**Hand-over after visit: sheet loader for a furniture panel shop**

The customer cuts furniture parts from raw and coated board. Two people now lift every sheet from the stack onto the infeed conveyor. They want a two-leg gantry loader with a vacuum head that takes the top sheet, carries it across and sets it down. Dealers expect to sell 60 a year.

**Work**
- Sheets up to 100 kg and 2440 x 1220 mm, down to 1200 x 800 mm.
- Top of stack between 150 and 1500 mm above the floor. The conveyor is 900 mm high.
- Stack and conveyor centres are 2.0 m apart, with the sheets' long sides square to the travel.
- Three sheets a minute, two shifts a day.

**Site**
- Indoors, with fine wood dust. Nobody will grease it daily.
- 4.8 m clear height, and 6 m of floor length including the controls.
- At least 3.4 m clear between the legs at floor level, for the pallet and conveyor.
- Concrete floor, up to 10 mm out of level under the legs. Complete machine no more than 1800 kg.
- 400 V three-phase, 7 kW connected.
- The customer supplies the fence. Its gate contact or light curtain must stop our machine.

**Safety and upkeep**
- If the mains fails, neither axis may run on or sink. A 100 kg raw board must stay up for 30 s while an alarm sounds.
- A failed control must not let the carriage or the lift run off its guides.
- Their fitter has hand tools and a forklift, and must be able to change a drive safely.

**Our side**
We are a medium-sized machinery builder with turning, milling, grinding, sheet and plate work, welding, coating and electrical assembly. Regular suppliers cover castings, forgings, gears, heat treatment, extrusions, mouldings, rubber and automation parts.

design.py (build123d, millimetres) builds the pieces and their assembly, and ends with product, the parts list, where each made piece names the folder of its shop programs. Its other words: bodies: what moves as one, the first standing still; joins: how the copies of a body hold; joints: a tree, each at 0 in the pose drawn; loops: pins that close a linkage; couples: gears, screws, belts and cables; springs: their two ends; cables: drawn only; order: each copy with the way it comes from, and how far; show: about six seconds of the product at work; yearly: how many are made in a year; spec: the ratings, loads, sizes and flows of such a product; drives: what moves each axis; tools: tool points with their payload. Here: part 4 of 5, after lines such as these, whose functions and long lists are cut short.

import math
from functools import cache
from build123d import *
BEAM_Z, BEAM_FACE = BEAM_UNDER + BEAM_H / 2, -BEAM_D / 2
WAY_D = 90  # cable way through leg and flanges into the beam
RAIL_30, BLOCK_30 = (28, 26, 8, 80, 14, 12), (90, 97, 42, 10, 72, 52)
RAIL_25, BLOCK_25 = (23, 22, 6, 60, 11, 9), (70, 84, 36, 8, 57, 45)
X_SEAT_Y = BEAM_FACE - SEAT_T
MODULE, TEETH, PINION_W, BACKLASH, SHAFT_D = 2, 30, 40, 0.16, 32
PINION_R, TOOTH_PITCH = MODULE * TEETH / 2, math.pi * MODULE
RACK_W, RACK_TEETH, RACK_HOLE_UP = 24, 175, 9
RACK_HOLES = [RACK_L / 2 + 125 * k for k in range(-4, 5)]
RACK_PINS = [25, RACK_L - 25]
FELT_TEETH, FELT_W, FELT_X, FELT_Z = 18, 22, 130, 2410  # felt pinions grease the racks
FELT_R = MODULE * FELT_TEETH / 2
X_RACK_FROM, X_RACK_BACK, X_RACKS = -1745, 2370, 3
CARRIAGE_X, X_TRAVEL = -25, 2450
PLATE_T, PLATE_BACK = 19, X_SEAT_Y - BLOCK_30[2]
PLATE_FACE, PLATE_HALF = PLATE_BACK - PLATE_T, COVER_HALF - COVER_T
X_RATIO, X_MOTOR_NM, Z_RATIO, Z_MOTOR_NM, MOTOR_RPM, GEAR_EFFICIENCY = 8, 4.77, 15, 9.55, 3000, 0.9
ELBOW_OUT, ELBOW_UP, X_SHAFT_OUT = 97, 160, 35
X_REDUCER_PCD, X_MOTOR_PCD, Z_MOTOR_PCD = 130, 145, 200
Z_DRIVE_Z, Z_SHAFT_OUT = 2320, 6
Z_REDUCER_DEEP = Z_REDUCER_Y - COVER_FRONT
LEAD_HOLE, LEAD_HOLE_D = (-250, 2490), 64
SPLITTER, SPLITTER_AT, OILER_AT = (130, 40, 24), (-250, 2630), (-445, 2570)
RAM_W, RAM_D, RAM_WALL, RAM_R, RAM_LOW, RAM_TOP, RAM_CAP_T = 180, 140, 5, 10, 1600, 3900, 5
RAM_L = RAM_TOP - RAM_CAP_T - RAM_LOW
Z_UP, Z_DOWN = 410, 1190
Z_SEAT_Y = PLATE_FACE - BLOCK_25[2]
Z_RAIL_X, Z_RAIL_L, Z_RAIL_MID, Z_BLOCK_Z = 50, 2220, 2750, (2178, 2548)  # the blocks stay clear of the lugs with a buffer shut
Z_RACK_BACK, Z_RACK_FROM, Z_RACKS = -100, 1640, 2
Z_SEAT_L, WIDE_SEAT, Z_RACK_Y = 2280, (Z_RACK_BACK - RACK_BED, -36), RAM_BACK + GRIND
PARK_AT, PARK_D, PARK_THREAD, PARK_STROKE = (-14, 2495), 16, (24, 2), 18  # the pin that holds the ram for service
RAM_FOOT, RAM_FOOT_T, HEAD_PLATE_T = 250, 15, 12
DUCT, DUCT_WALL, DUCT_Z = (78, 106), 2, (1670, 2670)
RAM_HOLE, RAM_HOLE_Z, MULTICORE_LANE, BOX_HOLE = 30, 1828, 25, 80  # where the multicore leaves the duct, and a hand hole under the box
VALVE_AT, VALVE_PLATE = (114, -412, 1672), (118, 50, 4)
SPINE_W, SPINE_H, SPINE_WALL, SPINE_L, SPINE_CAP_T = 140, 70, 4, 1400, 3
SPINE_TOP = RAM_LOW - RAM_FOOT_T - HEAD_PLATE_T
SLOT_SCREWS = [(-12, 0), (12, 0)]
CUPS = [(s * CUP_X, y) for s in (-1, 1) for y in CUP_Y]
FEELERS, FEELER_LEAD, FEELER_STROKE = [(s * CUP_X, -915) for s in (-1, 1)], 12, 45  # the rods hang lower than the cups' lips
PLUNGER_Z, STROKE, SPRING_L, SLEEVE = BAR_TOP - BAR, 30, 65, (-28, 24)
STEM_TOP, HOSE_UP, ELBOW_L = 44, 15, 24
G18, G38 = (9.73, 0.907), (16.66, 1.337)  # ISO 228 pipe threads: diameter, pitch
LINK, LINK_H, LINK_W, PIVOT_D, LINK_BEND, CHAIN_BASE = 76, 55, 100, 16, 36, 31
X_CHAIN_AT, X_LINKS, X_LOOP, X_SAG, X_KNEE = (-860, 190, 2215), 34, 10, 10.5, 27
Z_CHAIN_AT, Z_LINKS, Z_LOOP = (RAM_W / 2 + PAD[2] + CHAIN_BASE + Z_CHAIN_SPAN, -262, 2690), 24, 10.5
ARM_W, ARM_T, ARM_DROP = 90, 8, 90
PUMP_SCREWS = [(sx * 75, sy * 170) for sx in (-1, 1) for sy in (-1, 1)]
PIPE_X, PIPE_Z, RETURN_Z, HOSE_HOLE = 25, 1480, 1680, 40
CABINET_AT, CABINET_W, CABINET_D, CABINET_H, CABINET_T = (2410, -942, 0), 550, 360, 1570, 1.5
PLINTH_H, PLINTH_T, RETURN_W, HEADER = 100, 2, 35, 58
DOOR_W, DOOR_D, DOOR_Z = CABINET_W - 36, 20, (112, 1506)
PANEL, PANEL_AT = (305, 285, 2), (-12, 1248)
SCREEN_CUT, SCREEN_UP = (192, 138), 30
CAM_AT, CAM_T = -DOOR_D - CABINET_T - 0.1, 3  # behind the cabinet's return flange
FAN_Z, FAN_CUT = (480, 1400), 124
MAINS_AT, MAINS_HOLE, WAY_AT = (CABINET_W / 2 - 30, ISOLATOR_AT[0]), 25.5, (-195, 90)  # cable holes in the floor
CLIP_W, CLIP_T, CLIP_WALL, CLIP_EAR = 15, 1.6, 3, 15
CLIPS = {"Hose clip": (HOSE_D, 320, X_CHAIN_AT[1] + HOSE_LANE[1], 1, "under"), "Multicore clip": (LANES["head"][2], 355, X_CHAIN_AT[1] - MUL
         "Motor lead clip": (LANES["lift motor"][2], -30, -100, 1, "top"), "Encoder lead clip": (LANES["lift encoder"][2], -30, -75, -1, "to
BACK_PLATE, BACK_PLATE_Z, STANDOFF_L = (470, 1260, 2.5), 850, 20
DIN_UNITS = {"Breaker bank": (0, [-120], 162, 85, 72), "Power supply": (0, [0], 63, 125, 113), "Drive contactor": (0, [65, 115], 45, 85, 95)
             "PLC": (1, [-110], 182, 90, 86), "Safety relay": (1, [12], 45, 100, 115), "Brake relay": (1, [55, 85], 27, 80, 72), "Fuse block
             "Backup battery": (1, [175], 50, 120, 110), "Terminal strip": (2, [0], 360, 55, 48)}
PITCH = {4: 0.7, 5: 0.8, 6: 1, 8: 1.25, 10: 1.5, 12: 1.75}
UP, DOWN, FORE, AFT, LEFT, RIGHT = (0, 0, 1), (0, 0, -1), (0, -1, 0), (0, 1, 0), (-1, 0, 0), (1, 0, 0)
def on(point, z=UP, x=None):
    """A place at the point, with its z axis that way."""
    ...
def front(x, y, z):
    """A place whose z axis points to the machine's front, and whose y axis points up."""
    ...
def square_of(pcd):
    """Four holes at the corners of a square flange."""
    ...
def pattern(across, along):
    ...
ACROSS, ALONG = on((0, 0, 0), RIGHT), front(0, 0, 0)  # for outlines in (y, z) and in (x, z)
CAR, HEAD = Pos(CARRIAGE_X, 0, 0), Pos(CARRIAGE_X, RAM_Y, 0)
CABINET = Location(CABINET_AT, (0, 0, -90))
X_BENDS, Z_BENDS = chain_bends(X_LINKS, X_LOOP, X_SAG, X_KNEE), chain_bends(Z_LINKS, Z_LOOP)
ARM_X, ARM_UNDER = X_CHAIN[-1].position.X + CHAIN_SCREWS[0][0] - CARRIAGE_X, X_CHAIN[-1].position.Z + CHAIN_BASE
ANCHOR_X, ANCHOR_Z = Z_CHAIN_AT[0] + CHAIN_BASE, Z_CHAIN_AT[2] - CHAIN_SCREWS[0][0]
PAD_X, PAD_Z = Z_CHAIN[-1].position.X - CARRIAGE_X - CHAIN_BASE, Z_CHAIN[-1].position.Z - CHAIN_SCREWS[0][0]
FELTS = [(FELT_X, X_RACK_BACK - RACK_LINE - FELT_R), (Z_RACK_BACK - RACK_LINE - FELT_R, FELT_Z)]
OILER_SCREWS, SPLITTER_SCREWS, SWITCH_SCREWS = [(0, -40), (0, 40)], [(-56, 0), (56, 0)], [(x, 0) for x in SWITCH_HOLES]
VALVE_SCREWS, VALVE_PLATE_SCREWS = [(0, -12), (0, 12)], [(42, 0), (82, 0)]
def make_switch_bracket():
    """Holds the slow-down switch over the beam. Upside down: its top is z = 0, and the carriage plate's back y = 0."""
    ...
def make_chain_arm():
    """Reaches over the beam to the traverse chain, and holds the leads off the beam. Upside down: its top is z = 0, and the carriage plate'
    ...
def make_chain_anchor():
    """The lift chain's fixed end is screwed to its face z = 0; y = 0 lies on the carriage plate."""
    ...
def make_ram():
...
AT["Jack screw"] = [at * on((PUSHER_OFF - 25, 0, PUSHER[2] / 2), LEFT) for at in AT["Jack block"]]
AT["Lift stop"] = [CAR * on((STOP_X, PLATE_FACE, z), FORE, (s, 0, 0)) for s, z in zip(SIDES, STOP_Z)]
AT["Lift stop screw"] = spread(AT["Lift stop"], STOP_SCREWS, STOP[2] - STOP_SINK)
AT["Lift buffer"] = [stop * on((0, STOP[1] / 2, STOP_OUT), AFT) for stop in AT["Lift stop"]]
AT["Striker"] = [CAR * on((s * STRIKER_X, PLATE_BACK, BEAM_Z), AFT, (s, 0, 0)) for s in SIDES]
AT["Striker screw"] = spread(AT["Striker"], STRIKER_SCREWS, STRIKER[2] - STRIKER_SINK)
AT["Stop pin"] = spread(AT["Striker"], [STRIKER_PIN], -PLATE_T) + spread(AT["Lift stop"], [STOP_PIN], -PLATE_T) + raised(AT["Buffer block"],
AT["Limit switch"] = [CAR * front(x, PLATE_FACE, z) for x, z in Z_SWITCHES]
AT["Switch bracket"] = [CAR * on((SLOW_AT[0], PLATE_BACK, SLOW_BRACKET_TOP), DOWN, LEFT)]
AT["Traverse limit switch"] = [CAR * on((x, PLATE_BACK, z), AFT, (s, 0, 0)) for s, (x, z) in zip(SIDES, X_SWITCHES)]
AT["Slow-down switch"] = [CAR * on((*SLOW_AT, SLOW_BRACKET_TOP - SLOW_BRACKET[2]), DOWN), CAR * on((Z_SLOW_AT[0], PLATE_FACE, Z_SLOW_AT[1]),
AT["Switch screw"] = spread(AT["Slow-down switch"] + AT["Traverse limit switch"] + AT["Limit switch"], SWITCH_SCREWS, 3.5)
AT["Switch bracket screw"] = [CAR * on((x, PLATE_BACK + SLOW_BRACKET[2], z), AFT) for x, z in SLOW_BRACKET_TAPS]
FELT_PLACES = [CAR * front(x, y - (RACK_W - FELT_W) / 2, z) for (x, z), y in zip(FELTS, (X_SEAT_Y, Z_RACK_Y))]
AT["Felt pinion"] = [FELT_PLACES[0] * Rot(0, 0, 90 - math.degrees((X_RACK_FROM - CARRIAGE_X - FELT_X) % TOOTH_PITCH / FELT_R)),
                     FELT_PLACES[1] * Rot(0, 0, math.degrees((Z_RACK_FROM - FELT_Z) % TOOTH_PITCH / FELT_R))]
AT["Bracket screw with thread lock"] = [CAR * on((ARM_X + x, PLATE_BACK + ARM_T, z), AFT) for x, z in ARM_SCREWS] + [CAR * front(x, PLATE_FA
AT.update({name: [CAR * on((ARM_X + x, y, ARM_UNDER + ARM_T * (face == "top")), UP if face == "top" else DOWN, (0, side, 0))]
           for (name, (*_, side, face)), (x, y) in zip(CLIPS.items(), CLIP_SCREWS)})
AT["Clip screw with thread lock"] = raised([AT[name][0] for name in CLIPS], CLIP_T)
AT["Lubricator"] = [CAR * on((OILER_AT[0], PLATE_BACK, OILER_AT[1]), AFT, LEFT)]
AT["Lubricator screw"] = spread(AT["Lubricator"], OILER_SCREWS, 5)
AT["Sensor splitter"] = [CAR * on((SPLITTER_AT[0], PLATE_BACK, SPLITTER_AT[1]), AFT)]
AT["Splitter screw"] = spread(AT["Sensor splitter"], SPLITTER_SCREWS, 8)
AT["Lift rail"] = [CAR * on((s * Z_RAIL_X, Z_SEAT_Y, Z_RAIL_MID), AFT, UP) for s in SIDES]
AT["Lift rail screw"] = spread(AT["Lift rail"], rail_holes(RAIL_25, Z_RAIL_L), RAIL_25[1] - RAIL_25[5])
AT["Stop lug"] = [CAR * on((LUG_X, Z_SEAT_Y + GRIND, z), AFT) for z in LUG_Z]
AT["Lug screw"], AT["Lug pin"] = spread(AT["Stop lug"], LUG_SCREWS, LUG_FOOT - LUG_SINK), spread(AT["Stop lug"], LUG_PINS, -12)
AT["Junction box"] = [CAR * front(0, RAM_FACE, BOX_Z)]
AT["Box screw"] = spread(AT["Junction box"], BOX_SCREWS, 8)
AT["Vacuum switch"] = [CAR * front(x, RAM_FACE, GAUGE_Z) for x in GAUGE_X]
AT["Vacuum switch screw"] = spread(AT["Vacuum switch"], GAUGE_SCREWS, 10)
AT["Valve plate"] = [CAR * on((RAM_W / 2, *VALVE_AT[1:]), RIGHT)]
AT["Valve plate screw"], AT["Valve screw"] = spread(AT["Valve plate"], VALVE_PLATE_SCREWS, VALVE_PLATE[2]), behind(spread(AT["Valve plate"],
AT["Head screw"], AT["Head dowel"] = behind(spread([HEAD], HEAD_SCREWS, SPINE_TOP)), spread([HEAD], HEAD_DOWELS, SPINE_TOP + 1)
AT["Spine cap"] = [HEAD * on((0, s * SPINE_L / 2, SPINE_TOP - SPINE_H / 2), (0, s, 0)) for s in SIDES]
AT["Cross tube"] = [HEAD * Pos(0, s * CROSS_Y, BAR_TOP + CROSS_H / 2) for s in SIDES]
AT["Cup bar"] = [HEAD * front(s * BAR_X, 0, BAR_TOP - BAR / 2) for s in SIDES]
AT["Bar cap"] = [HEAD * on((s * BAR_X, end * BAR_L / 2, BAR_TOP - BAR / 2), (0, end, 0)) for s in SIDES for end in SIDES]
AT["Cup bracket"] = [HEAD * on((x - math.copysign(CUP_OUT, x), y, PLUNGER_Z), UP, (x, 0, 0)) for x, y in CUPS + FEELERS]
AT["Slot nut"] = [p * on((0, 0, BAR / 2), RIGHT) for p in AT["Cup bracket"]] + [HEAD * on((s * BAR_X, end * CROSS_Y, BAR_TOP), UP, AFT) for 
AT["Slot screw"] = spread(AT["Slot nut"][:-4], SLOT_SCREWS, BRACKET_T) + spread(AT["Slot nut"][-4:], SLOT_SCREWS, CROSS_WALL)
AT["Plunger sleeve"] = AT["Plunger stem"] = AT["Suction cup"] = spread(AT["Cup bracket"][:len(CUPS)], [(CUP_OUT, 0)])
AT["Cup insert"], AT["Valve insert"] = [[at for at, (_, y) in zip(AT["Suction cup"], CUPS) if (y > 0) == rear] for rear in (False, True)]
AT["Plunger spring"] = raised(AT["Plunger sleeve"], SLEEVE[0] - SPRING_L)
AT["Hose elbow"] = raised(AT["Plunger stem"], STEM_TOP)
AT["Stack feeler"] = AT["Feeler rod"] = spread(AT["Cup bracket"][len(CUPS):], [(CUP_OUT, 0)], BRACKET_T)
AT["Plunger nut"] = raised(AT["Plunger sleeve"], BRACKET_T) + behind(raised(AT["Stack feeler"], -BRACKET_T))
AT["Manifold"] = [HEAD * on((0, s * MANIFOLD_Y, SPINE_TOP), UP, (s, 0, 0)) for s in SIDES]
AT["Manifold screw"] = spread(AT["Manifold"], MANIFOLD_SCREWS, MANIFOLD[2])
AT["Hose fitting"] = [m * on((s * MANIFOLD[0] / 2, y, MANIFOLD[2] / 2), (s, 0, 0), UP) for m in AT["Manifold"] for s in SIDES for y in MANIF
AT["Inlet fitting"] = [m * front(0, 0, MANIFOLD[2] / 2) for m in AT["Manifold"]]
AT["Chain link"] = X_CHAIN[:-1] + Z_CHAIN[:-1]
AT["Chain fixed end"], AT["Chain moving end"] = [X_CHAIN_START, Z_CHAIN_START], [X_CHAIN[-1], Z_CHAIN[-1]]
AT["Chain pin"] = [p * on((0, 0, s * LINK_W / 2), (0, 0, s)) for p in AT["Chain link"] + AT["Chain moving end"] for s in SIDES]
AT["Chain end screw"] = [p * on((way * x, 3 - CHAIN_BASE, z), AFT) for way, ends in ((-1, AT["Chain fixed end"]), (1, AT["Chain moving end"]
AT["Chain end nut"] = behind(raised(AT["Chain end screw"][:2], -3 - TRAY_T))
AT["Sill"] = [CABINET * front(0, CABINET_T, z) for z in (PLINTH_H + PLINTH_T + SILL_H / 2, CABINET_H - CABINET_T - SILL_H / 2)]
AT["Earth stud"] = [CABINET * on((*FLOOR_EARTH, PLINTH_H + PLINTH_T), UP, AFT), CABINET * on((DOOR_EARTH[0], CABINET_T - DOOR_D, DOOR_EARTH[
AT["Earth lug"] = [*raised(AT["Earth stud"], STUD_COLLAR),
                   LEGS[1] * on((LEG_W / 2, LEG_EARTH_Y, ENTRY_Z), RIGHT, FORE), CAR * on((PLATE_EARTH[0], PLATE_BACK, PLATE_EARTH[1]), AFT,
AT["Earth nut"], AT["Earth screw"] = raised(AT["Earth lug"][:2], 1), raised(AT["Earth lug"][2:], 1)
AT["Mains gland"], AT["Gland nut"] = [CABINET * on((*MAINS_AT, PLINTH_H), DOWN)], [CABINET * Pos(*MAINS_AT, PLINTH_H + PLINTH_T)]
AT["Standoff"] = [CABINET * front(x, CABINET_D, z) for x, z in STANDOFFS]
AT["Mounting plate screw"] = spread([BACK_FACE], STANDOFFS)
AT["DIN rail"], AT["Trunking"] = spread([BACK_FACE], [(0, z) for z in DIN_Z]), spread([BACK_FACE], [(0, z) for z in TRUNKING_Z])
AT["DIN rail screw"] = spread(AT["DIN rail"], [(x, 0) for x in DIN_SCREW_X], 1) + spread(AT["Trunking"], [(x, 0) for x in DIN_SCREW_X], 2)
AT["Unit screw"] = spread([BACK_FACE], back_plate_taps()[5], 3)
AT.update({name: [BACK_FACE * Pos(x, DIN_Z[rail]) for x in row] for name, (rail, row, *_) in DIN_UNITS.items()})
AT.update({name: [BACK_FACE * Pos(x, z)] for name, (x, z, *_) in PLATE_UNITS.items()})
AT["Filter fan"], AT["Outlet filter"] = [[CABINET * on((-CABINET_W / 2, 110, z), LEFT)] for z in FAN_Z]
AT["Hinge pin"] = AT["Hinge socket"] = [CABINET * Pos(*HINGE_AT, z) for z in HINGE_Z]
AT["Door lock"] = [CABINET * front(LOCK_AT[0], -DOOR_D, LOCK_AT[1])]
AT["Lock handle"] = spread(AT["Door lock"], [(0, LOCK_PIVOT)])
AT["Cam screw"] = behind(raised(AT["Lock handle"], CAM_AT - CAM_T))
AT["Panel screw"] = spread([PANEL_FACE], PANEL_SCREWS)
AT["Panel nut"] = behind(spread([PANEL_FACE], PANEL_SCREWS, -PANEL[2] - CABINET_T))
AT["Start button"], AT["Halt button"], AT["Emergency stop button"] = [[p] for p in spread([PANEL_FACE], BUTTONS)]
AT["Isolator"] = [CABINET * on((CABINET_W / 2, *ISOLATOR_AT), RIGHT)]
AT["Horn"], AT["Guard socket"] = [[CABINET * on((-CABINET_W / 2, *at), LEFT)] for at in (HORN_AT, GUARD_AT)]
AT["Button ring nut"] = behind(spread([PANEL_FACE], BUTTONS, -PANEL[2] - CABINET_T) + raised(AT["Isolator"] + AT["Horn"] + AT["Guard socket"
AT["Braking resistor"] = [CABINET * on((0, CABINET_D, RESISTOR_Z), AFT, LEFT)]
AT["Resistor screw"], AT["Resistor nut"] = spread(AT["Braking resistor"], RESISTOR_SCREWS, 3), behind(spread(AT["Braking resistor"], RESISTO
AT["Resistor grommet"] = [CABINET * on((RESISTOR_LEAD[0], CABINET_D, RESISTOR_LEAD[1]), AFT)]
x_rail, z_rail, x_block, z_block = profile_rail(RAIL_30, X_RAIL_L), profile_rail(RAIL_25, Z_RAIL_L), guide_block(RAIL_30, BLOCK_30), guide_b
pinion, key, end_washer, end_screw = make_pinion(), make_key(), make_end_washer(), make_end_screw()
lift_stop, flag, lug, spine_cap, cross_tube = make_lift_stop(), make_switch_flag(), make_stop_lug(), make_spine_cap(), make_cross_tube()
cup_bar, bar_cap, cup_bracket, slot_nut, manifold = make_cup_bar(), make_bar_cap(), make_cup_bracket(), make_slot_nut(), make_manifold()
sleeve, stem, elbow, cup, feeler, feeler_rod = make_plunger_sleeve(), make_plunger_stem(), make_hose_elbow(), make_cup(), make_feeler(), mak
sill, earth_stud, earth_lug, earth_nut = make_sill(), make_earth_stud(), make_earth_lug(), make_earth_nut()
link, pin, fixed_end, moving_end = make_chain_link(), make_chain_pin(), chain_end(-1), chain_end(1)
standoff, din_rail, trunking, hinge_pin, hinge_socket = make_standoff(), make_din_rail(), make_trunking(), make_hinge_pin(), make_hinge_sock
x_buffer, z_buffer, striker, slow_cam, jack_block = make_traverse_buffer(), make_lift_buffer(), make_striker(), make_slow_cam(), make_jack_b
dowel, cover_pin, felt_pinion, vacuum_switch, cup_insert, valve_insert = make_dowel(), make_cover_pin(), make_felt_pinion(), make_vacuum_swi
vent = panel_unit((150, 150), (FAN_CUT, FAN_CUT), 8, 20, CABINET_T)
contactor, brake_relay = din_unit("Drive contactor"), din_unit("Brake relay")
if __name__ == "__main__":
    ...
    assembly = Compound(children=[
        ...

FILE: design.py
        *[at * end_screw for at in AT["End screw"]],  # End screw
        *[at * felt_pinion for at in AT["Felt pinion"]],  # Felt pinion
        CAR * on((FELTS[0][0], PLATE_BACK, FELTS[0][1]), AFT) * felt_axle(X_SEAT_Y - (RACK_W + FELT_W) / 2 - PLATE_BACK),  # Traverse felt axle-1
        CAR * front(FELTS[1][0], PLATE_FACE, FELTS[1][1]) * felt_axle(PLATE_FACE - Z_RACK_Y + (RACK_W - FELT_W) / 2),  # Lift felt axle-1
        *[at * lift_stop for at in AT["Lift stop"]],  # Lift stop
        *[at * make_cap_screw(10, 60) for at in AT["Lift stop screw"]],  # Lift stop screw
        *[at * z_buffer for at in AT["Lift buffer"]],  # Lift buffer
        *[at * striker for at in AT["Striker"]],  # Striker
        *[at * make_cap_screw(10, 30) for at in AT["Striker screw"]],  # Striker screw
        AT["Switch bracket"][0] * make_switch_bracket(),  # Switch bracket-1
        *[at * make_cap_screw(6, 12) for at in AT["Switch bracket screw"]],  # Switch bracket screw
        PARK_PLACE * make_parking_sleeve(),  # Parking sleeve-1
        PARK_PLACE * make_parking_pin(),  # Parking pin-1
        CAR * on((ARM_X, PLATE_BACK, ARM_UNDER + ARM_T), DOWN, LEFT) * make_chain_arm(),  # Chain arm-1
        CAR * on((ANCHOR_X, PLATE_FACE, ANCHOR_Z), RIGHT, UP) * make_chain_anchor(),  # Chain anchor-1
        *[at * make_cap_screw(8, 20) for at in AT["Bracket screw with thread lock"]],  # Bracket screw with thread lock
        AT["Hose clip"][0] * lead_clip("Hose clip"),  # Hose clip-1
        AT["Multicore clip"][0] * lead_clip("Multicore clip"),  # Multicore clip-1
        AT["Motor lead clip"][0] * lead_clip("Motor lead clip"),  # Motor lead clip-1
        AT["Encoder lead clip"][0] * lead_clip("Encoder lead clip"),  # Encoder lead clip-1
        *[at * make_cap_screw(6, 10) for at in AT["Clip screw with thread lock"]],  # Clip screw with thread lock
        AT["Lubricator"][0] * make_lubricator(),  # Lubricator-1
        *[at * make_cap_screw(6, 20) for at in AT["Lubricator screw"]],  # Lubricator screw
        AT["Sensor splitter"][0] * screwed_box(*SPLITTER, tuple(SPLITTER_SCREWS), 4, 8),  # Sensor splitter-1
        *[at * make_cap_screw(4, 16) for at in AT["Splitter screw"]],  # Splitter screw

        HEAD * make_ram(),  # Ram-1
        HEAD * Pos(0, 0, RAM_LOW + RAM_L) * make_ram_cap(),  # Ram cap-1
        HEAD * Pos(0, 0, RAM_LOW - RAM_FOOT_T) * make_ram_foot(),  # Ram foot-1
        AT["Lift rail"][1] * make_ram_seat(),  # Ram seat-1
        AT["Wide ram seat"][0] * make_wide_ram_seat(),  # Wide ram seat-1
        *[at * make_ram_shoulder() for at in AT["Ram shoulder"]],  # Ram shoulder
        CAR * Pos((RAM_W + DUCT[0]) / 2, Z_CHAIN_AT[1], 0) * make_duct(),  # Duct-1
        CAR * on((PAD_X, Z_CHAIN_AT[1], PAD_Z), RIGHT, UP) * make_chain_pad(),  # Chain pad-1
        CAR * on((RAM_W / 2 + DUCT_WALL, Z_CHAIN_AT[1] - MULTICORE_LANE, RAM_HOLE_Z), RIGHT) * make_grommet(RAM_HOLE, RAM_WALL + DUCT_WALL),  # Ram grommet-1
        *[at * z_rail for at in AT["Lift rail"]],  # Lift rail
        *[at * make_cap_screw(6, 20) for at in AT["Lift rail screw"]],  # Lift rail screw
        *[at * lug for at in AT["Stop lug"]],  # Stop lug
        *[at * make_cap_screw(10, 25) for at in AT["Lug screw"]],  # Lug screw
        *[at * make_spring_pin(10, 24) for at in AT["Lug pin"]],  # Lug pin
        AT["Junction box"][0] * make_grommet(BOX_HOLE, RAM_WALL),  # Box grommet-1
        AT["Junction box"][0] * make_junction_box(),  # Junction box-1
        *[at * make_cap_screw(5, 16) for at in AT["Box screw"]],  # Box screw
        *[at * vacuum_switch for at in AT["Vacuum switch"]],  # Vacuum switch
        *[at * make_cap_screw(4, 16) for at in AT["Vacuum switch screw"]],  # Vacuum switch screw
        AT["Valve plate"][0] * make_valve_plate(),  # Valve plate-1
        *[at * make_button_screw(5, 10) for at in AT["Valve plate screw"]],  # Valve plate screw
        CAR * Pos(VALVE_AT) * make_valve(),  # Vacuum valve-1
        CAR * Pos(VALVE_AT) * make_valve_coil(),  # Valve coil-1
        *[at * make_button_screw(5, 10) for at in AT["Valve screw"]],  # Valve screw

        HEAD * Pos(0, 0, SPINE_TOP) * make_head_plate(),  # Head plate-1
        HEAD * Pos(0, 0, SPINE_TOP - SPINE_H / 2) * make_spine(),  # Spine-1
        *[at * spine_cap for at in AT["Spine cap"]],  # Spine cap
        *[at * cross_tube for at in AT["Cross tube"]],  # Cross tube
        *[at * make_cap_screw(12, 25) for at in AT["Head screw"]],  # Head screw
        *[at * make_spring_pin(10, 24) for at in AT["Head dowel"]],  # Head dowel
        *[at * cup_bar for at in AT["Cup bar"]],  # Cup bar
        *[at * bar_cap for at in AT["Bar cap"]],  # Bar cap
        *[at * cup_bracket for at in AT["Cup bracket"]],  # Cup bracket
        *[at * slot_nut for at in AT["Slot nut"]],  # Slot nut
        *[at * make_cap_screw(6, 12) for at in AT["Slot screw"]],  # Slot screw
        *[at * sleeve for at in AT["Plunger sleeve"]],  # Plunger sleeve
        *[at * stem for at in AT["Plunger stem"]],  # Plunger stem
        *[at * make_ring(14, 11.6, SPRING_L) for at in AT["Plunger spring"]],  # Plunger spring
        *[at * make_nut(16, 24, 8) for at in AT["Plunger nut"]],  # Plunger nut
        *[at * elbow for at in AT["Hose elbow"]],  # Hose elbow
        *[at * cup for at in AT["Suction cup"]],  # Suction cup
        *[at * cup_insert for at in AT["Cup insert"]],  # Cup insert
        *[at * valve_insert for at in AT["Valve insert"]],  # Valve insert
        *[at * feeler for at in AT["Stack feeler"]],  # Stack feeler
        *[at * feeler_rod for at in AT["Feeler rod"]],  # Feeler rod

        *[at * manifold for at in AT["Manifold"]],  # Manifold
        *[at * make_cap_screw(4, 40) for at in AT["Manifold screw"]],  # Manifold screw
        *[at * make_fitting(G18[0], 13, FITTING_L, 6) for at in AT["Hose fitting"]],  # Hose fitting
        *[at * make_fitting(G38[0], 23, FITTING_L, 11) for at in AT["Inlet fitting"]],  # Inlet fitting

        *[at * link for at in AT["Chain link"]],  # Chain link
        *[at * pin for at in AT["Chain pin"]],  # Chain pin
        *[at * fixed_end for at in AT["Chain fixed end"]],  # Chain fixed end
        *[at * moving_end for at in AT["Chain moving end"]],  # Chain moving end
        *[at * make_cap_screw(6, 12) for at in AT["Chain end screw"]],  # Chain end screw
        *[at * make_nut(6, 10, 5.2) for at in AT["Chain end nut"]],  # Chain end nut

        CABINET * make_plinth_sole(),  # Plinth sole-1
        CABINET * make_plinth(),  # Plinth-1
        CABINET * Pos(0, 0, PLINTH_H) * make_cabinet_floor(),  # Cabinet floor-1
        CABINET * make_cabinet_shell(),  # Cabinet shell-1
        CABINET * on((0, 0, CABINET_H), DOWN, LEFT) * make_cabinet_roof(),  # Cabinet roof-1
        *[at * sill for at in AT["Sill"]],  # Sill
        CABINET * ALONG * make_door_seal(),  # Door seal-1
        CABINET * on((0, -DOOR_D, 0), AFT, LEFT) * make_door(),  # Door-1
        *[at * hinge_pin for at in AT["Hinge pin"]],  # Hinge pin
        *[at * hinge_socket for at in AT["Hinge socket"]],  # Hinge socket
        AT["Door lock"][0] * make_door_lock(),  # Door lock-1
        AT["Lock handle"][0] * make_lock_handle(),  # Lock handle-1
        AT["Lock handle"][0] * make_lock_cam(),  # Lock cam-1
        AT["Cam screw"][0] * make_button_screw(5, 10),  # Cam screw-1
        PANEL_FACE * Pos(0, 0, -PANEL[2]) * make_operator_panel(),  # Operator panel-1
        *[at * make_button_screw(4, 8) for at in AT["Panel screw"]],  # Panel screw
        *[at * make_nut(4, 7, 3.2) for at in AT["Panel nut"]],  # Panel nut
        PANEL_FACE * Pos(0, SCREEN_UP) * panel_unit((204, 150), SCREEN_CUT, 6, 34, PANEL[2]),  # Touch panel-1
        PANEL_FACE * Pos(0, SCREEN_UP) * make_screen(),  # Touch screen-1
        AT["Start button"][0] * make_button(26, 16),  # Start button-1
        AT["Halt button"][0] * make_button(26, 16),  # Halt button-1
        AT["Emergency stop button"][0] * make_button(44, 34),  # Emergency stop button-1
        AT["Isolator"][0] * make_button(48, 30),  # Isolator-1
        AT["Horn"][0] * make_button(30, 16),  # Horn-1
        AT["Guard socket"][0] * make_button(24, 16),  # Guard socket-1
        *[at * make_ring(29, 22, 6) for at in AT["Button ring nut"]],  # Button ring nut
        *[at * standoff for at in AT["Standoff"]],  # Standoff
        BACK_FACE * Pos(0, 0, -BACK_PLATE[2]) * make_mounting_plate(),  # Mounting plate-1
        *[at * make_cap_screw(6, 12) for at in AT["Mounting plate screw"]],  # Mounting plate screw
        *[at * din_rail for at in AT["DIN rail"]],  # DIN rail
        *[at * trunking for at in AT["Trunking"]],  # Trunking
        *[at * make_button_screw(4, 8) for at in AT["DIN rail screw"]],  # DIN rail screw
        AT["Breaker bank"][0] * din_unit("Breaker bank"),  # Breaker bank-1
        AT["Power supply"][0] * din_unit("Power supply"),  # Power supply-1
        *[at * contactor for at in AT["Drive contactor"]],  # Drive contactor
        AT["Pump starter"][0] * din_unit("Pump starter"),  # Pump starter-1
        AT["PLC"][0] * din_unit("PLC"),  # PLC-1
        AT["Safety relay"][0] * din_unit("Safety relay"),  # Safety relay-1
        *[at * brake_relay for at in AT["Brake relay"]],  # Brake relay
        AT["Fuse block"][0] * din_unit("Fuse block"),  # Fuse block-1
        AT["Backup battery"][0] * din_unit("Backup battery"),  # Backup battery-1
        AT["Terminal strip"][0] * din_unit("Terminal strip"),  # Terminal strip-1
        AT["Traverse drive"][0] * plate_unit("Traverse drive"),  # Traverse drive-1
        AT["Lift drive"][0] * plate_unit("Lift drive"),  # Lift drive-1
        AT["Braking resistor"][0] * make_resistor(),  # Braking resistor-1
        *[at * make_cap_screw(6, 12) for at in AT["Resistor screw"]],  # Resistor screw
        *[at * make_nut(6, 10, 5.2) for at in AT["Resistor nut"]],  # Resistor nut
        AT["Resistor grommet"][0] * make_grommet(20, CABINET_T, 9),  # Resistor grommet-1
        AT["Mains filter"][0] * plate_unit("Mains filter"),  # Mains filter-1
        *[at * make_button_screw(5, 8) for at in AT["Unit screw"]],  # Unit screw
        AT["Filter fan"][0] * panel_unit((150, 150), (FAN_CUT, FAN_CUT), 8, 45, CABINET_T),  # Filter fan-1
        AT["Outlet filter"][0] * vent,  # Outlet filter-1
        CABINET * Pos(*WAY_AT, PLINTH_H + PLINTH_T) * make_cable_entry(),  # Cabinet grommet-1
        AT["Mains gland"][0] * make_mains_gland(),  # Mains gland-1
        AT["Gland nut"][0] * make_nut(25, 32, 6),  # Gland nut-1
        *[at * earth_stud for at in AT["Earth stud"]],  # Earth stud
        *[at * earth_lug for at in AT["Earth lug"]],  # Earth lug
        *[at * earth_nut for at in AT["Earth nut"]],  # Earth nut
        *[at * make_cap_screw(6, 10) for at in AT["Earth screw"]],  # Earth screw
    ])


# ---- Pieces ----

PAINT, STEEL, SHEET, BLACK = "#e9e9ec paint", "mild steel S235", "steel DC01", "black plastic"


def made(names, material, finish):
    return {name: {"folder": name.lower().replace(" ", "_"), "material": material, "finish": finish} for name in names.split(", ")}


def standard(size, names, finish="blackened steel"):
    return {name: {"bought": size, "finish": finish} for name in names.split(", ")}


def unit(what, material, finish, grams, threads=()):
    return {"bought": what, "material": material, "finish": finish, "grams": grams, **({"threads": list(threads)} if threads else {})}


def thread(d, place, depth, male=False, pitch=None):
    return {"male": male, "d": d, "pitch": pitch or PITCH[d], "from": tuple(place.position), "to": tuple((place * Pos(0, 0, -depth)).position)}


def taps(d, place, points, depth):
    return [thread(d, at, depth) for at in spread([place], points)]


X_SERVO = "AC servo motor 1.5 kW 400 V 3000 rpm 4.77 N m, 130 flange, with 24 V spring brake 10 N m and 17-bit absolute encoder"
Z_SERVO = "AC servo motor 3 kW 400 V 3000 rpm 9.55 N m, 180 flange, with 24 V spring brake 16 N m and multi-turn absolute encoder"
X_GEARS, Z_GEARS = "right-angle planetary reducer 8:1, frame 115, sealed, with output bearings", "flat helical reducer 15:1, 300 N m, sealed, with output bearings"
GUIDE_30, GUIDE_25 = "profile rail guide size 30 (HGR30 with HGW30 ball blocks)", "profile rail guide size 25 (HGR25 with HGW25 ball blocks)"
CHAIN, PLUNGER = "cable chain 45 x 75, pitch 76, R125", "spring plunger M16 x 1, stroke 30, non-rotating, 0.4 N/mm, free length 85"
PUMP_NAME, VALVE_NAME = "dry vane vacuum pump 400 V 1.5 kW 40 m3/h with check valve", "3/2 solenoid vacuum valve G1/2 24 V 10 W, open without power"
HMI, HINGE, LOCK = "touch panel 7 inch 24 V 6 W", "weld-on lift-off hinge 80", "swing-handle cabinet lock with detent, clip-in"
FEELER = "stack feeler switch 24 V with sprung rod, M16 x 1, stroke 45"
CUP, FELT = "flat suction cup 60 mm with vulcanised G1/8 insert, the rear ones with a valve that the sheet opens", "felt lubricating pinion module 2, 18 teeth, on its M8 axle"
PARKING = "indexing plunger 16 mm, M24 x 2, stroke 18, with detent at both ends"
HANDS, LEG_WALLS = ("Left", "Right"), ("outer", "inner", "front", "rear")
G18_NIPPLE = [thread(G18[0], Location(), 0.65 * G18[0], True, G18[1])]
BUTTON_THREAD = [thread(22, Location(), 16, True, 1)]

PIECES = {
    **made(", ".join(f"{hand} {wall} plate" for hand in HANDS for wall in LEG_WALLS), STEEL, PAINT),
    **made("Foot plate, Leg diaphragm, Leg flange, Beam, Beam flange, Beam diaphragm, Beam cap, Gusset, Rear gusset, Pump shelf, Shelf gusset, Plinth sole", STEEL, PAINT),
    **made("Carriage plate, Chain arm, Chain anchor, Switch bracket, Head plate, Spine, Spine cap", STEEL, PAINT),
    **made("Ram, Ram cap, Ram foot, Duct, Chain pad, Stop lug, Valve plate, Cross tube", STEEL, "#c4c3c9 paint"),
    **made("Rail seat, Rack seat, Ram seat, Wide ram seat, Rail shoulder, Rack shoulder, Ram shoulder", STEEL, "steel"),
    **made("Buffer block, Striker, Lift stop, Switch flag, Slow cam, Drive plate, Jack block", STEEL, "blackened steel"),
    **made("Hatch, Chain tray, Cable tray, Left cover, Right cover, Plinth, Cabinet floor, Cabinet shell, Cabinet roof, Sill, Door", SHEET, PAINT),
    **made("Operator panel", SHEET, "black paint"),
    **made("Mounting plate", "galvanised steel DX51D", "zinc steel"),
    **made("Name plate", "aluminium 5052-H32", "#c3cbe8 paint"),
    **made("Drive stool, Manifold", "aluminium 6061-T6", "aluminium"),
    **made("Cup bar, Cup bracket", "aluminium 6063-T6", "aluminium"),
    **made("Pinion", "case-hardening steel 16MnCr5", "steel"),
    **made("End washer", "steel C45", "blackened steel"),
    **standard("ISO4762 M4x10", "Switch screw"),
    **standard("ISO4762 M4x16", "Splitter screw, Vacuum switch screw"),
    **standard("ISO4762 M4x40", "Manifold screw"),
    **standard("ISO4762 M5x16", "Box screw, Plug box screw, Flag screw"),
    **standard("ISO4762 M6x10", "Earth screw, Clip screw with thread lock", "zinc steel"),
    **standard("ISO4762 M6x12", "Filter screw with thread lock, Slot screw, Chain end screw, Mounting plate screw, Buffer screw, Switch bracket screw, Resistor screw", "zinc steel"),
    **standard("ISO4762 M6x20", "Lift rail screw, Lubricator screw"),
    **standard("ISO4762 M6x25", "Rack screw, Jack block screw"),
    **standard("ISO4762 M8x16", "Shelf screw with thread lock, Receiver screw with thread lock"),
    **standard("ISO4762 M8x20", "Pump screw with thread lock, Bracket screw with thread lock"),
    **standard("ISO4762 M8x25", "Traverse rail screw, Traverse reducer screw, Traverse motor screw, Jack screw"),
    **standard("ISO4762 M8x30", "Lift block screw"),
    **standard("ISO4762 M10x25", "Lug screw"),
    **standard("ISO4762 M10x30", "Traverse block screw, Stool screw, Backlash screw, Striker screw"),
    **standard("ISO4762 M10x40", "Ear screw"),
    **standard("ISO4762 M10x60", "Lift stop screw, Buffer block screw"),
    **standard("ISO4762 M12x25", "Head screw"),
    **standard("ISO4762 M12x35", "Lift motor screw"),
    **standard("ISO4762 M16x40", "Flange screw"),
    **standard("ISO7380 M4x8", "Panel screw, DIN rail screw"),
    **standard("ISO7380 M5x8", "Hatch screw, Unit screw", "zinc steel"),
    **standard("ISO7380 M5x10", "Cover screw, Valve screw, Valve plate screw, Cam screw", "zinc steel"),
    **standard("ISO7380 M6x10", "Tray screw", "zinc steel"),
    **standard("ISO10642 M8x25", "End screw"),
    **standard("ISO4017 M16x50", "Levelling screw"),
    **standard("ISO4032 M16", "Lock nut"),
    **standard("ISO4032 M6", "Chain end nut, Resistor nut", "zinc steel"),
    **standard("ISO4032 M4", "Panel nut", "zinc steel"),
    **standard("ISO4035 M16x1", "Plunger nut", "chrome"),
    **standard("ISO7089 M8", "Receiver washer"),
    **standard("ISO7089 M10", "Slot washer"),
    **standard("ISO7040 M6", "Earth nut", "zinc steel"),
    **standard("ISO2338 10x24", "Datum dowel", "steel"),
    **standard("STANDOFF M6x20", "Standoff", "zinc steel"),
    "Key": unit("parallel key DIN 6885 A 10 x 8 x 36", "steel C45", "steel", 21),
    **{name: unit(f"slotted spring pin ISO 8752 {size}", "spring steel", "blackened steel", grams) for size, grams, names in
       (("12 x 40", 23, "Flange dowel, Stop pin"), ("10 x 24", 9, "Head dowel, Drive pin, Lug pin"), ("6 x 32", 4.5, "Rack pin")) for name in names.split(", ")},
    "Cover pin": unit("shoulder screw DIN 923 M5 x 3", "steel", "zinc steel", 4, [thread(5, Location(), 7, True)]),
    "Earth stud": unit("earthing weld stud M6 x 12 with contact collar", STEEL, "steel", 6, [thread(6, Pos(0, 0, STUD_COLLAR + 12), 12, True)]),
    "Slot nut": unit("double slot nut 8, 2 x M6", "steel", "zinc steel", 22, taps(6, Pos(0, 0, -1), SLOT_SCREWS, 8.3)),
    "Earth lug": unit("crimp ring terminal M6", "copper", "zinc steel", 6),
    "Traverse rail": unit(GUIDE_30, "bearing steel 100Cr6", "blackened steel", 15700),
    "Traverse block": unit(GUIDE_30, "bearing steel 100Cr6", "steel", 1090, taps(10, Pos(0, 0, BLOCK_30[2]), pattern(*BLOCK_30[4:]), 16)),
    "Lift rail": unit(GUIDE_25, "bearing steel 100Cr6", "blackened steel", 7100),
    "Lift block": unit(GUIDE_25, "bearing steel 100Cr6", "steel", 590, taps(8, Pos(0, 0, BLOCK_25[2]), pattern(*BLOCK_25[4:]), 12.8)),
    **{f"{name} rack": unit(f"spur gear rack module 2, 24 x 24, hardened and ground, matched set of {n} x 1100", "steel C45", finish, 4400 * n)
       for name, n, finish in (("Traverse", X_RACKS, "blackened steel"), ("Lift", Z_RACKS, "steel"))},
    "Traverse motor": unit(X_SERVO, "aluminium", "black paint", 7200),
    "Traverse rotor": unit(X_SERVO, "steel", "steel", 2400),
    "Lift motor": unit(Z_SERVO, "aluminium", "black paint", 13500),
    "Lift rotor": unit(Z_SERVO, "steel", "steel", 6000),
    "Traverse reducer": unit(X_GEARS, "aluminium", "aluminium", 7000, taps(8, Pos(0, 0, 16), square_of(X_REDUCER_PCD), 16) + taps(8, X_INPUT_AT * Pos(0, 0, ELBOW_UP), square_of(X_MOTOR_PCD), 16)),
    "Traverse reducer input": unit(X_GEARS, "steel", "steel", 1800),
    "Traverse reducer output": unit(X_GEARS, "steel", "steel", 3000, [thread(8, on((0, 0, 1 - X_SHAFT_OUT - PINION_W), DOWN), 22)]),
    "Lift reducer": unit(Z_GEARS, "aluminium", "black paint", 8000, taps(12, Z_INPUT_AT * Pos(0, 0, Z_REDUCER_DEEP), square_of(Z_MOTOR_PCD), 24)),
    "Lift reducer input": unit(Z_GEARS, "steel", "steel", 650),
    "Lift reducer layshaft": unit(Z_GEARS, "steel", "steel", 1100),
    "Lift reducer output": unit(Z_GEARS, "steel", "steel", 2700, [thread(8, on((0, 0, 1 - Z_SHAFT_OUT - PINION_W), DOWN), 22)]),
    "Traverse buffer": unit("cellular polyurethane buffer 65 x 60 on a base plate, 400 J in 42 mm, 25 kN", "TPU", "#9a7f22 plastic", 280),
    "Lift buffer": unit("cellular polyurethane buffer 50 x 50, M8 stud, 200 J in 35 mm, 15 kN", "TPU", "#9a7f22 plastic", 90, [thread(8, Location(), 16, True)]),
    "Limit switch": unit("flat inductive limit switch 24 V, 8 mm", "PBT-GF30", "dark grey plastic", 25),
    **{name: unit("inductive block switch 24 V, 10 mm range", "PBT-GF30", "dark grey plastic", 55) for name in ("Traverse limit switch", "Slow-down switch")},
    "Sensor splitter": unit("sensor splitter box, 6 x M8", "PA6", BLACK, 130),
    "Lubricator": unit("spring grease lubricator 120 ml with 10-way distributor", "PA6", BLACK, 450),
    "Felt pinion": unit(FELT, "felt", "dark grey plastic", 10),
    **{f"{name} felt axle": unit(FELT, "steel", "zinc steel", grams, [thread(8, Location(), 12, True)]) for name, grams in (("Traverse", 40), ("Lift", 70))},
    "Parking sleeve": unit(PARKING, "steel", "blackened steel", 110, [thread(PARK_THREAD[0], Location(), PLATE_T, True, PARK_THREAD[1])]),
    "Parking pin": unit(PARKING, "hardened shaft steel", "blackened steel", 200),
    "Plug box": unit("plug box 240 x 180 x 110 with clamp bar, earth terminal and seven keyed plugs, 400 V 30 A", "aluminium", "light grey paint", 3200),
    "Vacuum receiver": unit("vacuum receiver 100 l with feet and two G3/4 hose unions", STEEL, PAINT, 33000),
    "Floor receiver": unit("standing vacuum receiver 400 l with two G3/4 hose unions, for floor anchors", STEEL, PAINT, 84000),
    "Chain link": unit(CHAIN, "PA6-GF30", BLACK, 115),
    "Chain pin": unit(CHAIN, "acetal (POM)", "#e8c322 plastic", 3),
    "Chain fixed end": unit(CHAIN, "PA6-GF30", BLACK, 120),
    "Chain moving end": unit(CHAIN, "PA6-GF30", BLACK, 120),
    "Vacuum pump": unit(PUMP_NAME, "cast iron", "black paint", 38000, taps(8, on((0, 0, 0), DOWN), PUMP_SCREWS, 18)),
    "Pump inlet": unit(PUMP_NAME, "steel", "zinc steel", 350),
    "Pump relief knob": unit(PUMP_NAME, "PA6", "#b3262a plastic", 20),
    "Vacuum filter": unit("vacuum filter G3/4 with bracket", "PA6", "#9aa3c4 plastic", 650),
    "Junction box": unit("junction box 160 x 135 x 70 with terminals and glands", "ABS", "white plastic", 450),
    "Vacuum switch": unit("digital vacuum switch 24 V", "PBT-GF30", BLACK, 80),
    "Vacuum valve": unit(VALVE_NAME, "brass CW617N", "brass", 750, taps(5, on((-20, 0, 0), LEFT), VALVE_SCREWS, 9)),
    "Valve coil": unit(VALVE_NAME, "PA6-GF30", BLACK, 250),
    "Plunger sleeve": unit(PLUNGER, "brass C360", "chrome", 65, [thread(16, Pos(0, 0, SLEEVE[1]), SLEEVE[1], True, 1)]),
    "Plunger stem": unit(PLUNGER, "stainless steel 303", "chrome", 85, [thread(G18[0], end, 9, False, G18[1]) for end in (Pos(0, 0, STEM_TOP), on((0, 0, STEM_END), DOWN))]),
    "Plunger spring": unit(PLUNGER, "stainless spring steel 301", "chrome", 7),
    "Suction cup": unit(CUP, "silicone", "#cfcfcf rubber", 14),
    **{f"{name} insert": unit(CUP, "aluminium", "aluminium", grams, [thread(G18[0], on((0, 0, STEM_END), DOWN), 0.65 * G18[0], True, G18[1])]) for name, grams in (("Cup", 11), ("Valve", 13))},
    "Stack feeler": unit(FEELER, "PBT-GF30", BLACK, 110, [thread(16, Location(), 32, True, 1)]),
    "Feeler rod": unit(FEELER, "stainless steel 303", "blackened steel", 64),
    "Hose fitting": unit("push-in fitting G1/8 for 8 mm hose", "PBT-GF30", BLACK, 10, G18_NIPPLE),
    "Hose elbow": unit("push-in elbow G1/8 for 8 mm hose", "PBT-GF30", BLACK, 14, G18_NIPPLE),
    "Inlet fitting": unit("push-in fitting G3/8 for 16 mm hose", "brass C360", "chrome", 55, [thread(G38[0], Location(), 0.65 * G38[0], True, G38[1])]),
    "Bar cap": unit("end cap for 40 x 40 profile", "TPE", BLACK, 7),
    **{f"{name} grommet": unit(f"cable grommet {d}", "rubber EPDM", "black rubber", round(d / 5)) for name, d in
       (("Beam", WAY_D), ("Entry", WAY_D), ("Lead", 20), ("Hose", HOSE_HOLE), ("Cover", LEAD_HOLE_D), ("Ram", RAM_HOLE), ("Box", BOX_HOLE), ("Resistor", 20))},
    **{name: unit(f"rubber-lined P-clip DIN 3016, {d} x {CLIP_W}", "steel", "zinc steel", round(7 + 0.7 * d)) for name, (d, *_) in CLIPS.items()},
    "Cabinet grommet": unit("multi-cable entry grommet 90 with strain relief", "rubber EPDM", "black rubber", 110),
    "Mains gland": unit("cable gland M25 x 1.5 for 11 to 17 mm", "PA6", "grey plastic", 20, [thread(25, Location(), 10, True, 1.5)]),
    "Gland nut": unit("lock nut M25 x 1.5", "PA6", "grey plastic", 3, [thread(25, Pos(0, 0, 6), 6, False, 1.5)]),
    "Door seal": unit("self-adhesive EPDM foam strip 9 x 5", "foam", "black rubber", 25),
    "Hinge pin": unit(f"{HINGE}, half with pin", STEEL, PAINT, 52),
    "Hinge socket": unit(f"{HINGE}, half with socket", STEEL, PAINT, 25),
    "Door lock": unit(LOCK, "PA6-GF30", "grey plastic", 70),
    "Lock handle": unit(LOCK, "zinc", "chrome", 100, [thread(5, on((0, 0, CAM_AT - CAM_T + 0.3), DOWN), 12)]),
    "Lock cam": unit("cabinet lock cam 57 with 8 mm square", "steel", "zinc steel", 30),
    "Touch panel": unit(HMI, "ABS", BLACK, 560),
    "Touch screen": unit(HMI, "glass", "#bfe0f2 plastic", 40),
    "Start button": unit("push button 22 mm 24 V, green", "PA6", "#1f9a5a plastic", 40, BUTTON_THREAD),
    "Halt button": unit("push button 22 mm 24 V, red", "PA6", "#c0282e plastic", 40, BUTTON_THREAD),
    "Emergency stop button": unit("emergency stop button 22 mm, two channels", "PA6", "#e03a1e plastic", 70, BUTTON_THREAD),
    "Isolator": unit("lockable isolator switch 400 V 32 A, 22 mm mounting", "PA6", "dark grey plastic", 180, BUTTON_THREAD),
    "Horn": unit("alarm sounder 22 mm 24 V 1 W, 100 dB", "PA6", BLACK, 40, BUTTON_THREAD),
    "Guard socket": unit("panel socket 22 mm, M12 8-pole 24 V, for gate switch or light curtain", "PA6", BLACK, 35, BUTTON_THREAD),
    "Button ring nut": unit("ring nut M22 x 1", "PA6", BLACK, 3, [thread(22, Pos(0, 0, 6), 6, False, 1)]),
    "DIN rail": unit("DIN rail TS 35 x 7.5", "steel", "zinc steel", 150),
    "Trunking": unit("slotted wiring duct 40 x 60", "PVC", "grey plastic", 160),

    **{name: unit(what, "PC-ABS V0", finish, grams) for name, what, finish, grams in (
        ("Breaker bank", "circuit breakers 400 V: 3 x 20 A, 3 x 10 A, 2 x 6 A, clip-on", "white plastic", 1100),
        ("Power supply", "power supply 24 V 10 A, clip-on", "grey plastic", 1000),
        ("Drive contactor", "contactor 400 V 25 A, 24 V coil, with mirror contact, clip-on", "dark grey plastic", 530),
        ("Pump starter", "contactor with overload relay 400 V 6 A, clip-on", "dark grey plastic", 650),
        ("PLC", "PLC 24 V, 24 inputs, 16 outputs, two axes, clip-on", "dark grey plastic", 850),
        ("Safety relay", "safety relay 24 V with two two-channel inputs, feedback loop and delayed contacts, clip-on", "yellow plastic", 350),
        ("Brake relay", "two-pole brake relay 24 V 8 A with force-guided contacts and diode, clip-on", "grey plastic", 90),
        ("Fuse block", "electronic fuses 24 V: 4 A, 3 x 2 A, clip-on", "grey plastic", 160),
        ("Backup battery", "DC UPS 24 V 10 A with fused 1.2 Ah lead battery and mains-fail contact, clip-on", "grey plastic", 1500),
        ("Terminal strip", "terminal blocks with earth terminals, clip-on", "grey plastic", 700),
        ("Traverse drive", "servo drive 400 V 1.5 kW, 5 A, 14 A peak, with safe torque off and brake output", "white plastic", 2700),
        ("Lift drive", "servo drive 400 V 3 kW, 9 A, 24 A peak, with safe torque off and brake output", "white plastic", 4500))},
    "Braking resistor": unit("braking resistor 40 ohm 1500 W in a guard, with thermal cut-out", "steel", "zinc steel", 5500),
    "Mains filter": unit("mains filter 400 V 20 A", "steel", "zinc steel", 1300),
    "Filter fan": unit("filter fan 24 V 5 W, clip-in", "ABS V0", "light grey plastic", 450),
    "Outlet filter": unit("outlet filter 150, clip-in", "ABS V0", "light grey plastic", 150),
}


def each(names, first=0, last=None):
    """The copies of these pieces, or those from first to last."""
    return [f"{name}-{k + 1}" for name in names.split(", ") for k in range(len(AT.get(name, [0])))[first:last]]


def insert_in(k):
    """The insert of the k-th cup; those behind the middle have valves."""
    rear = CUPS[k][1] > 0
    return [f"{'Valve' if rear else 'Cup'} insert-{1 + sum((y > 0) == rear for _, y in CUPS[:k])}"]


def axis_of(place):
    return [round(v, 6) + 0.0 for v in place.z_axis.direction]


def point_of(place, *point):
    return [round(v, 3) for v in (place * Pos(*point) if point else place).position]


# ---- Bodies and joints ----

CHAINS = [("traverse", "frame", "carriage", 0, X_LINKS, X_BENDS), ("lift", "carriage", "ram", X_LINKS, Z_LINKS, Z_BENDS)]
N_LINKS, N_CUPS, N_BRACKETS = X_LINKS + Z_LINKS, len(CUPS), len(CUPS + FEELERS)
X_RACK_SCREWS, X_RACK_PINS = X_RACKS * len(RACK_HOLES), X_RACKS * len(RACK_PINS)

BODIES = {
    "frame": each("Beam"),
    "carriage": each("Carriage plate, Traverse block, Traverse block screw, Lift block, Lift block screw, Left cover, Right cover, Cover screw, Cover grommet, Drive plate, "
                     "Traverse reducer, Traverse reducer screw, Traverse motor, Traverse motor screw, Drive stool, Stool screw, Lift reducer, Lift motor, Lift motor screw, "
                     "Slot washer, Backlash screw, Ear screw, Drive pin, Jack block, Jack block screw, Jack screw, Lift stop, Lift stop screw, Lift buffer, Striker, Striker screw, Chain arm, "
                     "Chain anchor, Bracket screw with thread lock, Lubricator, Lubricator screw, Traverse felt axle, Lift felt axle, Sensor splitter, Splitter screw, Datum dowel, Cover pin, "
                     "Limit switch, Traverse limit switch, Slow-down switch, Switch screw, Switch bracket, Switch bracket screw, Parking sleeve, Clip screw with thread lock") + each(", ".join(CLIPS))
    + each("Earth lug, Earth screw", -1) + each("Stop pin", 0, 4) + ["Chain fixed end-2", "Chain moving end-1"] + each("Chain end screw", 2, 6) + each("Chain pin", -4, -2),
    "ram": each("Ram, Ram cap, Ram foot, Ram seat, Wide ram seat, Ram shoulder, Duct, Chain pad, Ram grommet, Lift rail, Lift rail screw, Stop lug, Lug screw, Box grommet, Junction box, Box screw, Vacuum switch, "
                "Vacuum switch screw, Valve plate, Valve plate screw, Vacuum valve, Valve coil, Valve screw, Head plate, Spine, Spine cap, Cross tube, Head screw, Head dowel, "
                "Cup bar, Bar cap, Cup bracket, Slot nut, Slot screw, Plunger sleeve, Plunger spring, Plunger nut, Stack feeler, Manifold, Manifold screw, Hose fitting, Inlet fitting")
    + each("Lift rack, Lug pin") + each("Rack screw", X_RACK_SCREWS) + each("Rack pin", X_RACK_PINS) + each("Slow cam", 2) + each("Flag screw", 8)
    + ["Chain moving end-2"] + each("Chain end screw", 6) + each("Chain pin", -2),
    "traverse pinion": each("Traverse reducer output, Pinion, Key, End washer, End screw", 0, 1),
    "traverse rotor": each("Traverse rotor, Traverse reducer input"),
    "lift pinion": each("Lift reducer output") + each("Pinion, Key, End washer, End screw", 1),
    "lift layshaft": each("Lift reducer layshaft"),
    "lift rotor": each("Lift rotor, Lift reducer input"),
    "traverse felt": ["Felt pinion-1"],
    "lift felt": ["Felt pinion-2"],
    "parking pin": each("Parking pin"),
    "door": each("Door, Hinge socket, Door lock, Operator panel, Panel screw, Panel nut, Touch panel, Touch screen, Start button, Halt button, Emergency stop button") + each("Button ring nut", 0, 3)
    + each("Earth stud, Earth lug, Earth nut", 1, 2),
    "door lock": each("Lock handle, Lock cam, Cam screw"),
    **{f"plunger {k + 1}": each("Plunger stem, Hose elbow, Suction cup", k, k + 1) + insert_in(k) for k in range(N_CUPS)},
    **{f"feeler {k + 1}": each("Feeler rod", k, k + 1) for k in range(len(FEELERS))},
    **{f"{name} chain {k + 1}": each("Chain link", first + k, first + k + 1) + each("Chain pin", 2 * (first + k), 2 * (first + k + 1))
       for name, _, _, first, links, _ in CHAINS for k in range(links)},
}


def spindle(name, place):
    return {"name": name, "type": "hinge", "on": "carriage", "moves": name, "at": point_of(place), "axis": axis_of(place)}


JOINTS = [
    {"name": "traverse", "type": "slide", "on": "frame", "moves": "carriage", "at": [CARRIAGE_X, X_SEAT_Y, BEAM_Z], "axis": RIGHT, "range": [-X_TRAVEL / 2 - CARRIAGE_X, X_TRAVEL / 2 - CARRIAGE_X]},
    {"name": "lift", "type": "slide", "on": "carriage", "moves": "ram", "at": [CARRIAGE_X, Z_SEAT_Y, sum(Z_BLOCK_Z) / 2], "axis": UP, "range": [-Z_DOWN, Z_UP]},
    spindle("traverse pinion", X_DRIVE), spindle("traverse rotor", X_MOTOR),
    spindle("lift pinion", Z_DRIVE), spindle("lift layshaft", Z_DRIVE * Z_LAYSHAFT_AT), spindle("lift rotor", Z_MOTOR),
    spindle("traverse felt", FELT_PLACES[0]), spindle("lift felt", FELT_PLACES[1]),
    {"name": "parking pin", "type": "slide", "on": "carriage", "moves": "parking pin", "at": point_of(PARK_PLACE), "axis": FORE, "range": [0, PARK_STROKE], "holds_by": ["Parking sleeve-1", "Parking pin-1"]},
    {"name": "door", "type": "hinge", "on": "frame", "moves": "door", "at": point_of(AT["Hinge pin"][0]), "axis": UP, "range": [0, 217], "after": {"door lock": 90}, "lifts_off": True},
    {"name": "door lock", "type": "hinge", "on": "door", "moves": "door lock", "at": point_of(AT["Lock handle"][0]), "axis": axis_of(PANEL_FACE), "range": [0, 90],
     "holds_by": ["Door lock-1", "Lock handle-1"]},
    *[{"name": f"plunger {k + 1}", "type": "slide", "on": "ram", "moves": f"plunger {k + 1}", "at": point_of(at), "axis": UP, "range": [0, STROKE]} for k, at in enumerate(AT["Plunger stem"])],
    *[{"name": f"feeler {k + 1}", "type": "slide", "on": "ram", "moves": f"feeler {k + 1}", "at": point_of(at), "axis": UP, "range": [0, FEELER_STROKE]} for k, at in enumerate(AT["Feeler rod"])],  # their springs are inside them
    *[{"name": f"{name} chain {k + 1}", "type": "hinge", "on": f"{name} chain {k}" if k else base, "moves": f"{name} chain {k + 1}", "at": point_of(AT["Chain link"][first + k]),
       "axis": axis_of(AT["Chain link"][first + k]), "range": [-1 - bends[k], LINK_BEND + 1 - bends[k]], "limp": True} for name, base, _, first, links, bends in CHAINS for k in range(links)],
]
DEGREES_A_MM = math.degrees(1 / PINION_R)
COUPLES = [  # each rack is a row of 1100 mm lengths, drawn as one
    {"follows": "traverse pinion", "drive": "traverse", "ratio": DEGREES_A_MM, "between": ["Pinion-1", "Traverse rack-1"]},
    {"follows": "traverse rotor", "drive": "traverse pinion", "ratio": X_RATIO, "between": ["Traverse reducer input-1", "Traverse reducer output-1"], "unit": True},
    {"follows": "lift pinion", "drive": "lift", "ratio": DEGREES_A_MM, "between": ["Pinion-2", "Lift rack-1"]},
    {"follows": "lift layshaft", "drive": "lift pinion", "ratio": -5, "between": ["Lift reducer layshaft-1", "Lift reducer output-1"], "unit": True},
    {"follows": "lift rotor", "drive": "lift layshaft", "ratio": -Z_RATIO / 5, "between": ["Lift reducer input-1", "Lift reducer layshaft-1"], "unit": True},
    *[{"follows": f"{name} felt", "drive": name, "ratio": math.degrees(1 / FELT_R), "between": [f"Felt pinion-{k + 1}", f"{name.title()} rack-1"]} for k, name in enumerate(("traverse", "lift"))],
]


def drive(joint, torque, ratio):
    force = round(torque * ratio * GEAR_EFFICIENCY / PINION_R * 1000, -1)
    return {"joint": joint, "by": [f"{joint.title()} motor-1", f"{joint.title()} rotor-1"], "rated": force, "peak": 2.5 * force,
            "speed": round(MOTOR_RPM / 60 / ratio * 2 * math.pi * PINION_R), "brake": True}


def joined(how, onto, names):
    return [[name, onto, how] for name in names]


def leg_welds(k):
    sides, walls = [[f"{HANDS[k]} {wall} plate-1" for wall in pair] for pair in (LEG_WALLS[:2], LEG_WALLS[2:])]
    diaphragms = each("Leg diaphragm", 2 * k, 2 * k + 2)
    return ([j for side in sides for j in joined("weld", side, walls + each("Foot plate", k, k + 1))]
            + [j for wall in walls + sides[:1] for j in joined("weld", wall, diaphragms + each("Leg flange", k, k + 1))])


PINNED = [(each("Rack pin", 0, X_RACK_PINS), each("Traverse rack, Rack seat")), (each("Rack pin", X_RACK_PINS), each("Lift rack, Wide ram seat")),
          (each("Drive pin", 0, 2), each("Drive stool, Carriage plate")), (each("Drive pin", 2, 4), each("Drive plate, Carriage plate")), (each("Drive pin", 4), each("Lift reducer, Drive stool")),
          *[([pin], [piece, "Beam-1" if "Buffer" in piece else "Carriage plate-1"]) for pin, piece in zip(each("Stop pin"), each("Striker, Lift stop, Buffer block"))],
          *[(each("Lug pin", 2 * k, 2 * k + 2), [f"Stop lug-{k + 1}", "Wide ram seat-1"]) for k in range(2)]]
JOINS = [  # welds are MAG, stitched along seats, duct and cabinet; the legs' corner seams are ground flush
    *[j for k in range(2) for j in leg_welds(k)
      + joined("weld", f"Beam flange-{k + 1}", each("Gusset, Rear gusset", 2 * k, 2 * k + 2))
      + [j for flange in ("Leg", "Beam") for j in joined("press", f"{flange} flange-{k + 1}", each("Flange dowel", 2 * k, 2 * k + 2))]],
    *joined("weld", "Beam-1", each("Beam flange, Beam diaphragm, Beam cap, Gusset, Rear gusset, Rail seat, Rack seat")),
    *joined("weld", "Ram-1", each("Ram cap, Ram foot, Ram seat, Wide ram seat, Duct, Chain pad")),
    *[[strip, on_seat, "weld"] for strip, on_seat in zip(each("Rail shoulder, Rack shoulder"), each("Rail seat, Rack seat"))], *joined("weld", "Wide ram seat-1", each("Ram shoulder")),
    *joined("weld", "Spine-1", each("Head plate, Spine cap, Cross tube")),
    *joined("weld", "Cabinet shell-1", each("Cabinet floor, Cabinet roof, Hinge pin")),
    ["Sill-1", "Cabinet floor-1", "weld"], ["Sill-2", "Cabinet roof-1", "weld"],  # and butt-welded to the return flanges at their ends
    *joined("weld", "Door-1", each("Hinge socket")),
    *joined("weld", "Plinth-1", each("Cabinet floor, Plinth sole")),
    ["Shelf gusset-1", "Pump shelf-1", "weld"], ["Name plate-1", "Beam-1", "glue"], ["Door seal-1", "Cabinet shell-1", "glue"],
    *joined("press", "Head plate-1", each("Head dowel")), *joined("press", "Ram foot-1", each("Head dowel")),
    *joined("press", "Cabinet shell-1", each("Standoff")),  # self-clinching
    ["Earth stud-1", "Cabinet floor-1", "weld"], ["Earth stud-2", "Door-1", "weld"],
    *joined("press", "Carriage plate-1", each("Datum dowel")),
    *[[pin, piece, "press"] for pins, pieces in PINNED for pin in pins for piece in pieces],
    *[[f"Bar cap-{k + 1}", f"Cup bar-{k // 2 + 1}", "press"] for k in range(4)],
    ["Touch screen-1", "Touch panel-1", "glue"], ["Touch panel-1", "Operator panel-1", "snap"], ["Door lock-1", "Door-1", "snap"],
    *joined("snap", "Cabinet shell-1", each("Filter fan, Outlet filter")),
    *[[copy, f"DIN rail-{rail + 1}", "clamp"] for name, (rail, *_) in DIN_UNITS.items() for copy in each(name)],
]


# ---- Order of assembly ----

def put(names, way=None, travel=None):
    names = each(names) if isinstance(names, str) else names
    return [{"put": names, **({"from": list(way), "travel": travel} if way else {})}]


def set_in(name, travel, first=0, last=None, sign=1):
    """Copies that come along their own axes: a step for each direction."""
    ways = {}
    for copy, at in zip(each(name, first, last), AT[name][first:last]):
        ways.setdefault(tuple(sign * v + 0.0 for v in axis_of(at)), []).append(copy)
    return [step for way, names in ways.items() for step in put(names, way, travel)]


def group(name, inside, way=None, travel=None, **words):
    return [{"group": name, "steps": inside}, {**put([f"@{name}"], way, travel)[0], **words}]


def leg_steps(k):
    wall = lambda name: [f"{HANDS[k]} {name} plate-1"]
    inward = (-SIDES[k], 0, 0)
    return group(f"leg {k + 1}", put(wall("outer")) + put(each("Leg diaphragm", 2 * k, 2 * k + 2), inward, 20) + put(wall("front"), FORE, 30) + put(wall("rear"), AFT, 30)
                 + put(wall("inner"), inward, 30) + put(each("Foot plate", k, k + 1), DOWN, 30) + put(each("Leg flange", k, k + 1), UP, 30), UP, 50)


def rail_screw_steps():
    """The blocks are pushed along their rails for the screws that they cover."""
    blocks = dict(zip(each("Traverse block"), AT["Traverse block"]))
    screws = dict(zip(each("Traverse rail screw"), AT["Traverse rail screw"]))
    covered = [name for name, at in screws.items() if any((at.position - b.position).length < RAIL_30[3] for b in blocks.values())]
    return put([name for name in screws if name not in covered], FORE, 40) + [{**put(covered, FORE, 40)[0], "aside": {name: [2 * RAIL_30[3], 0, 0] for name in blocks}}]
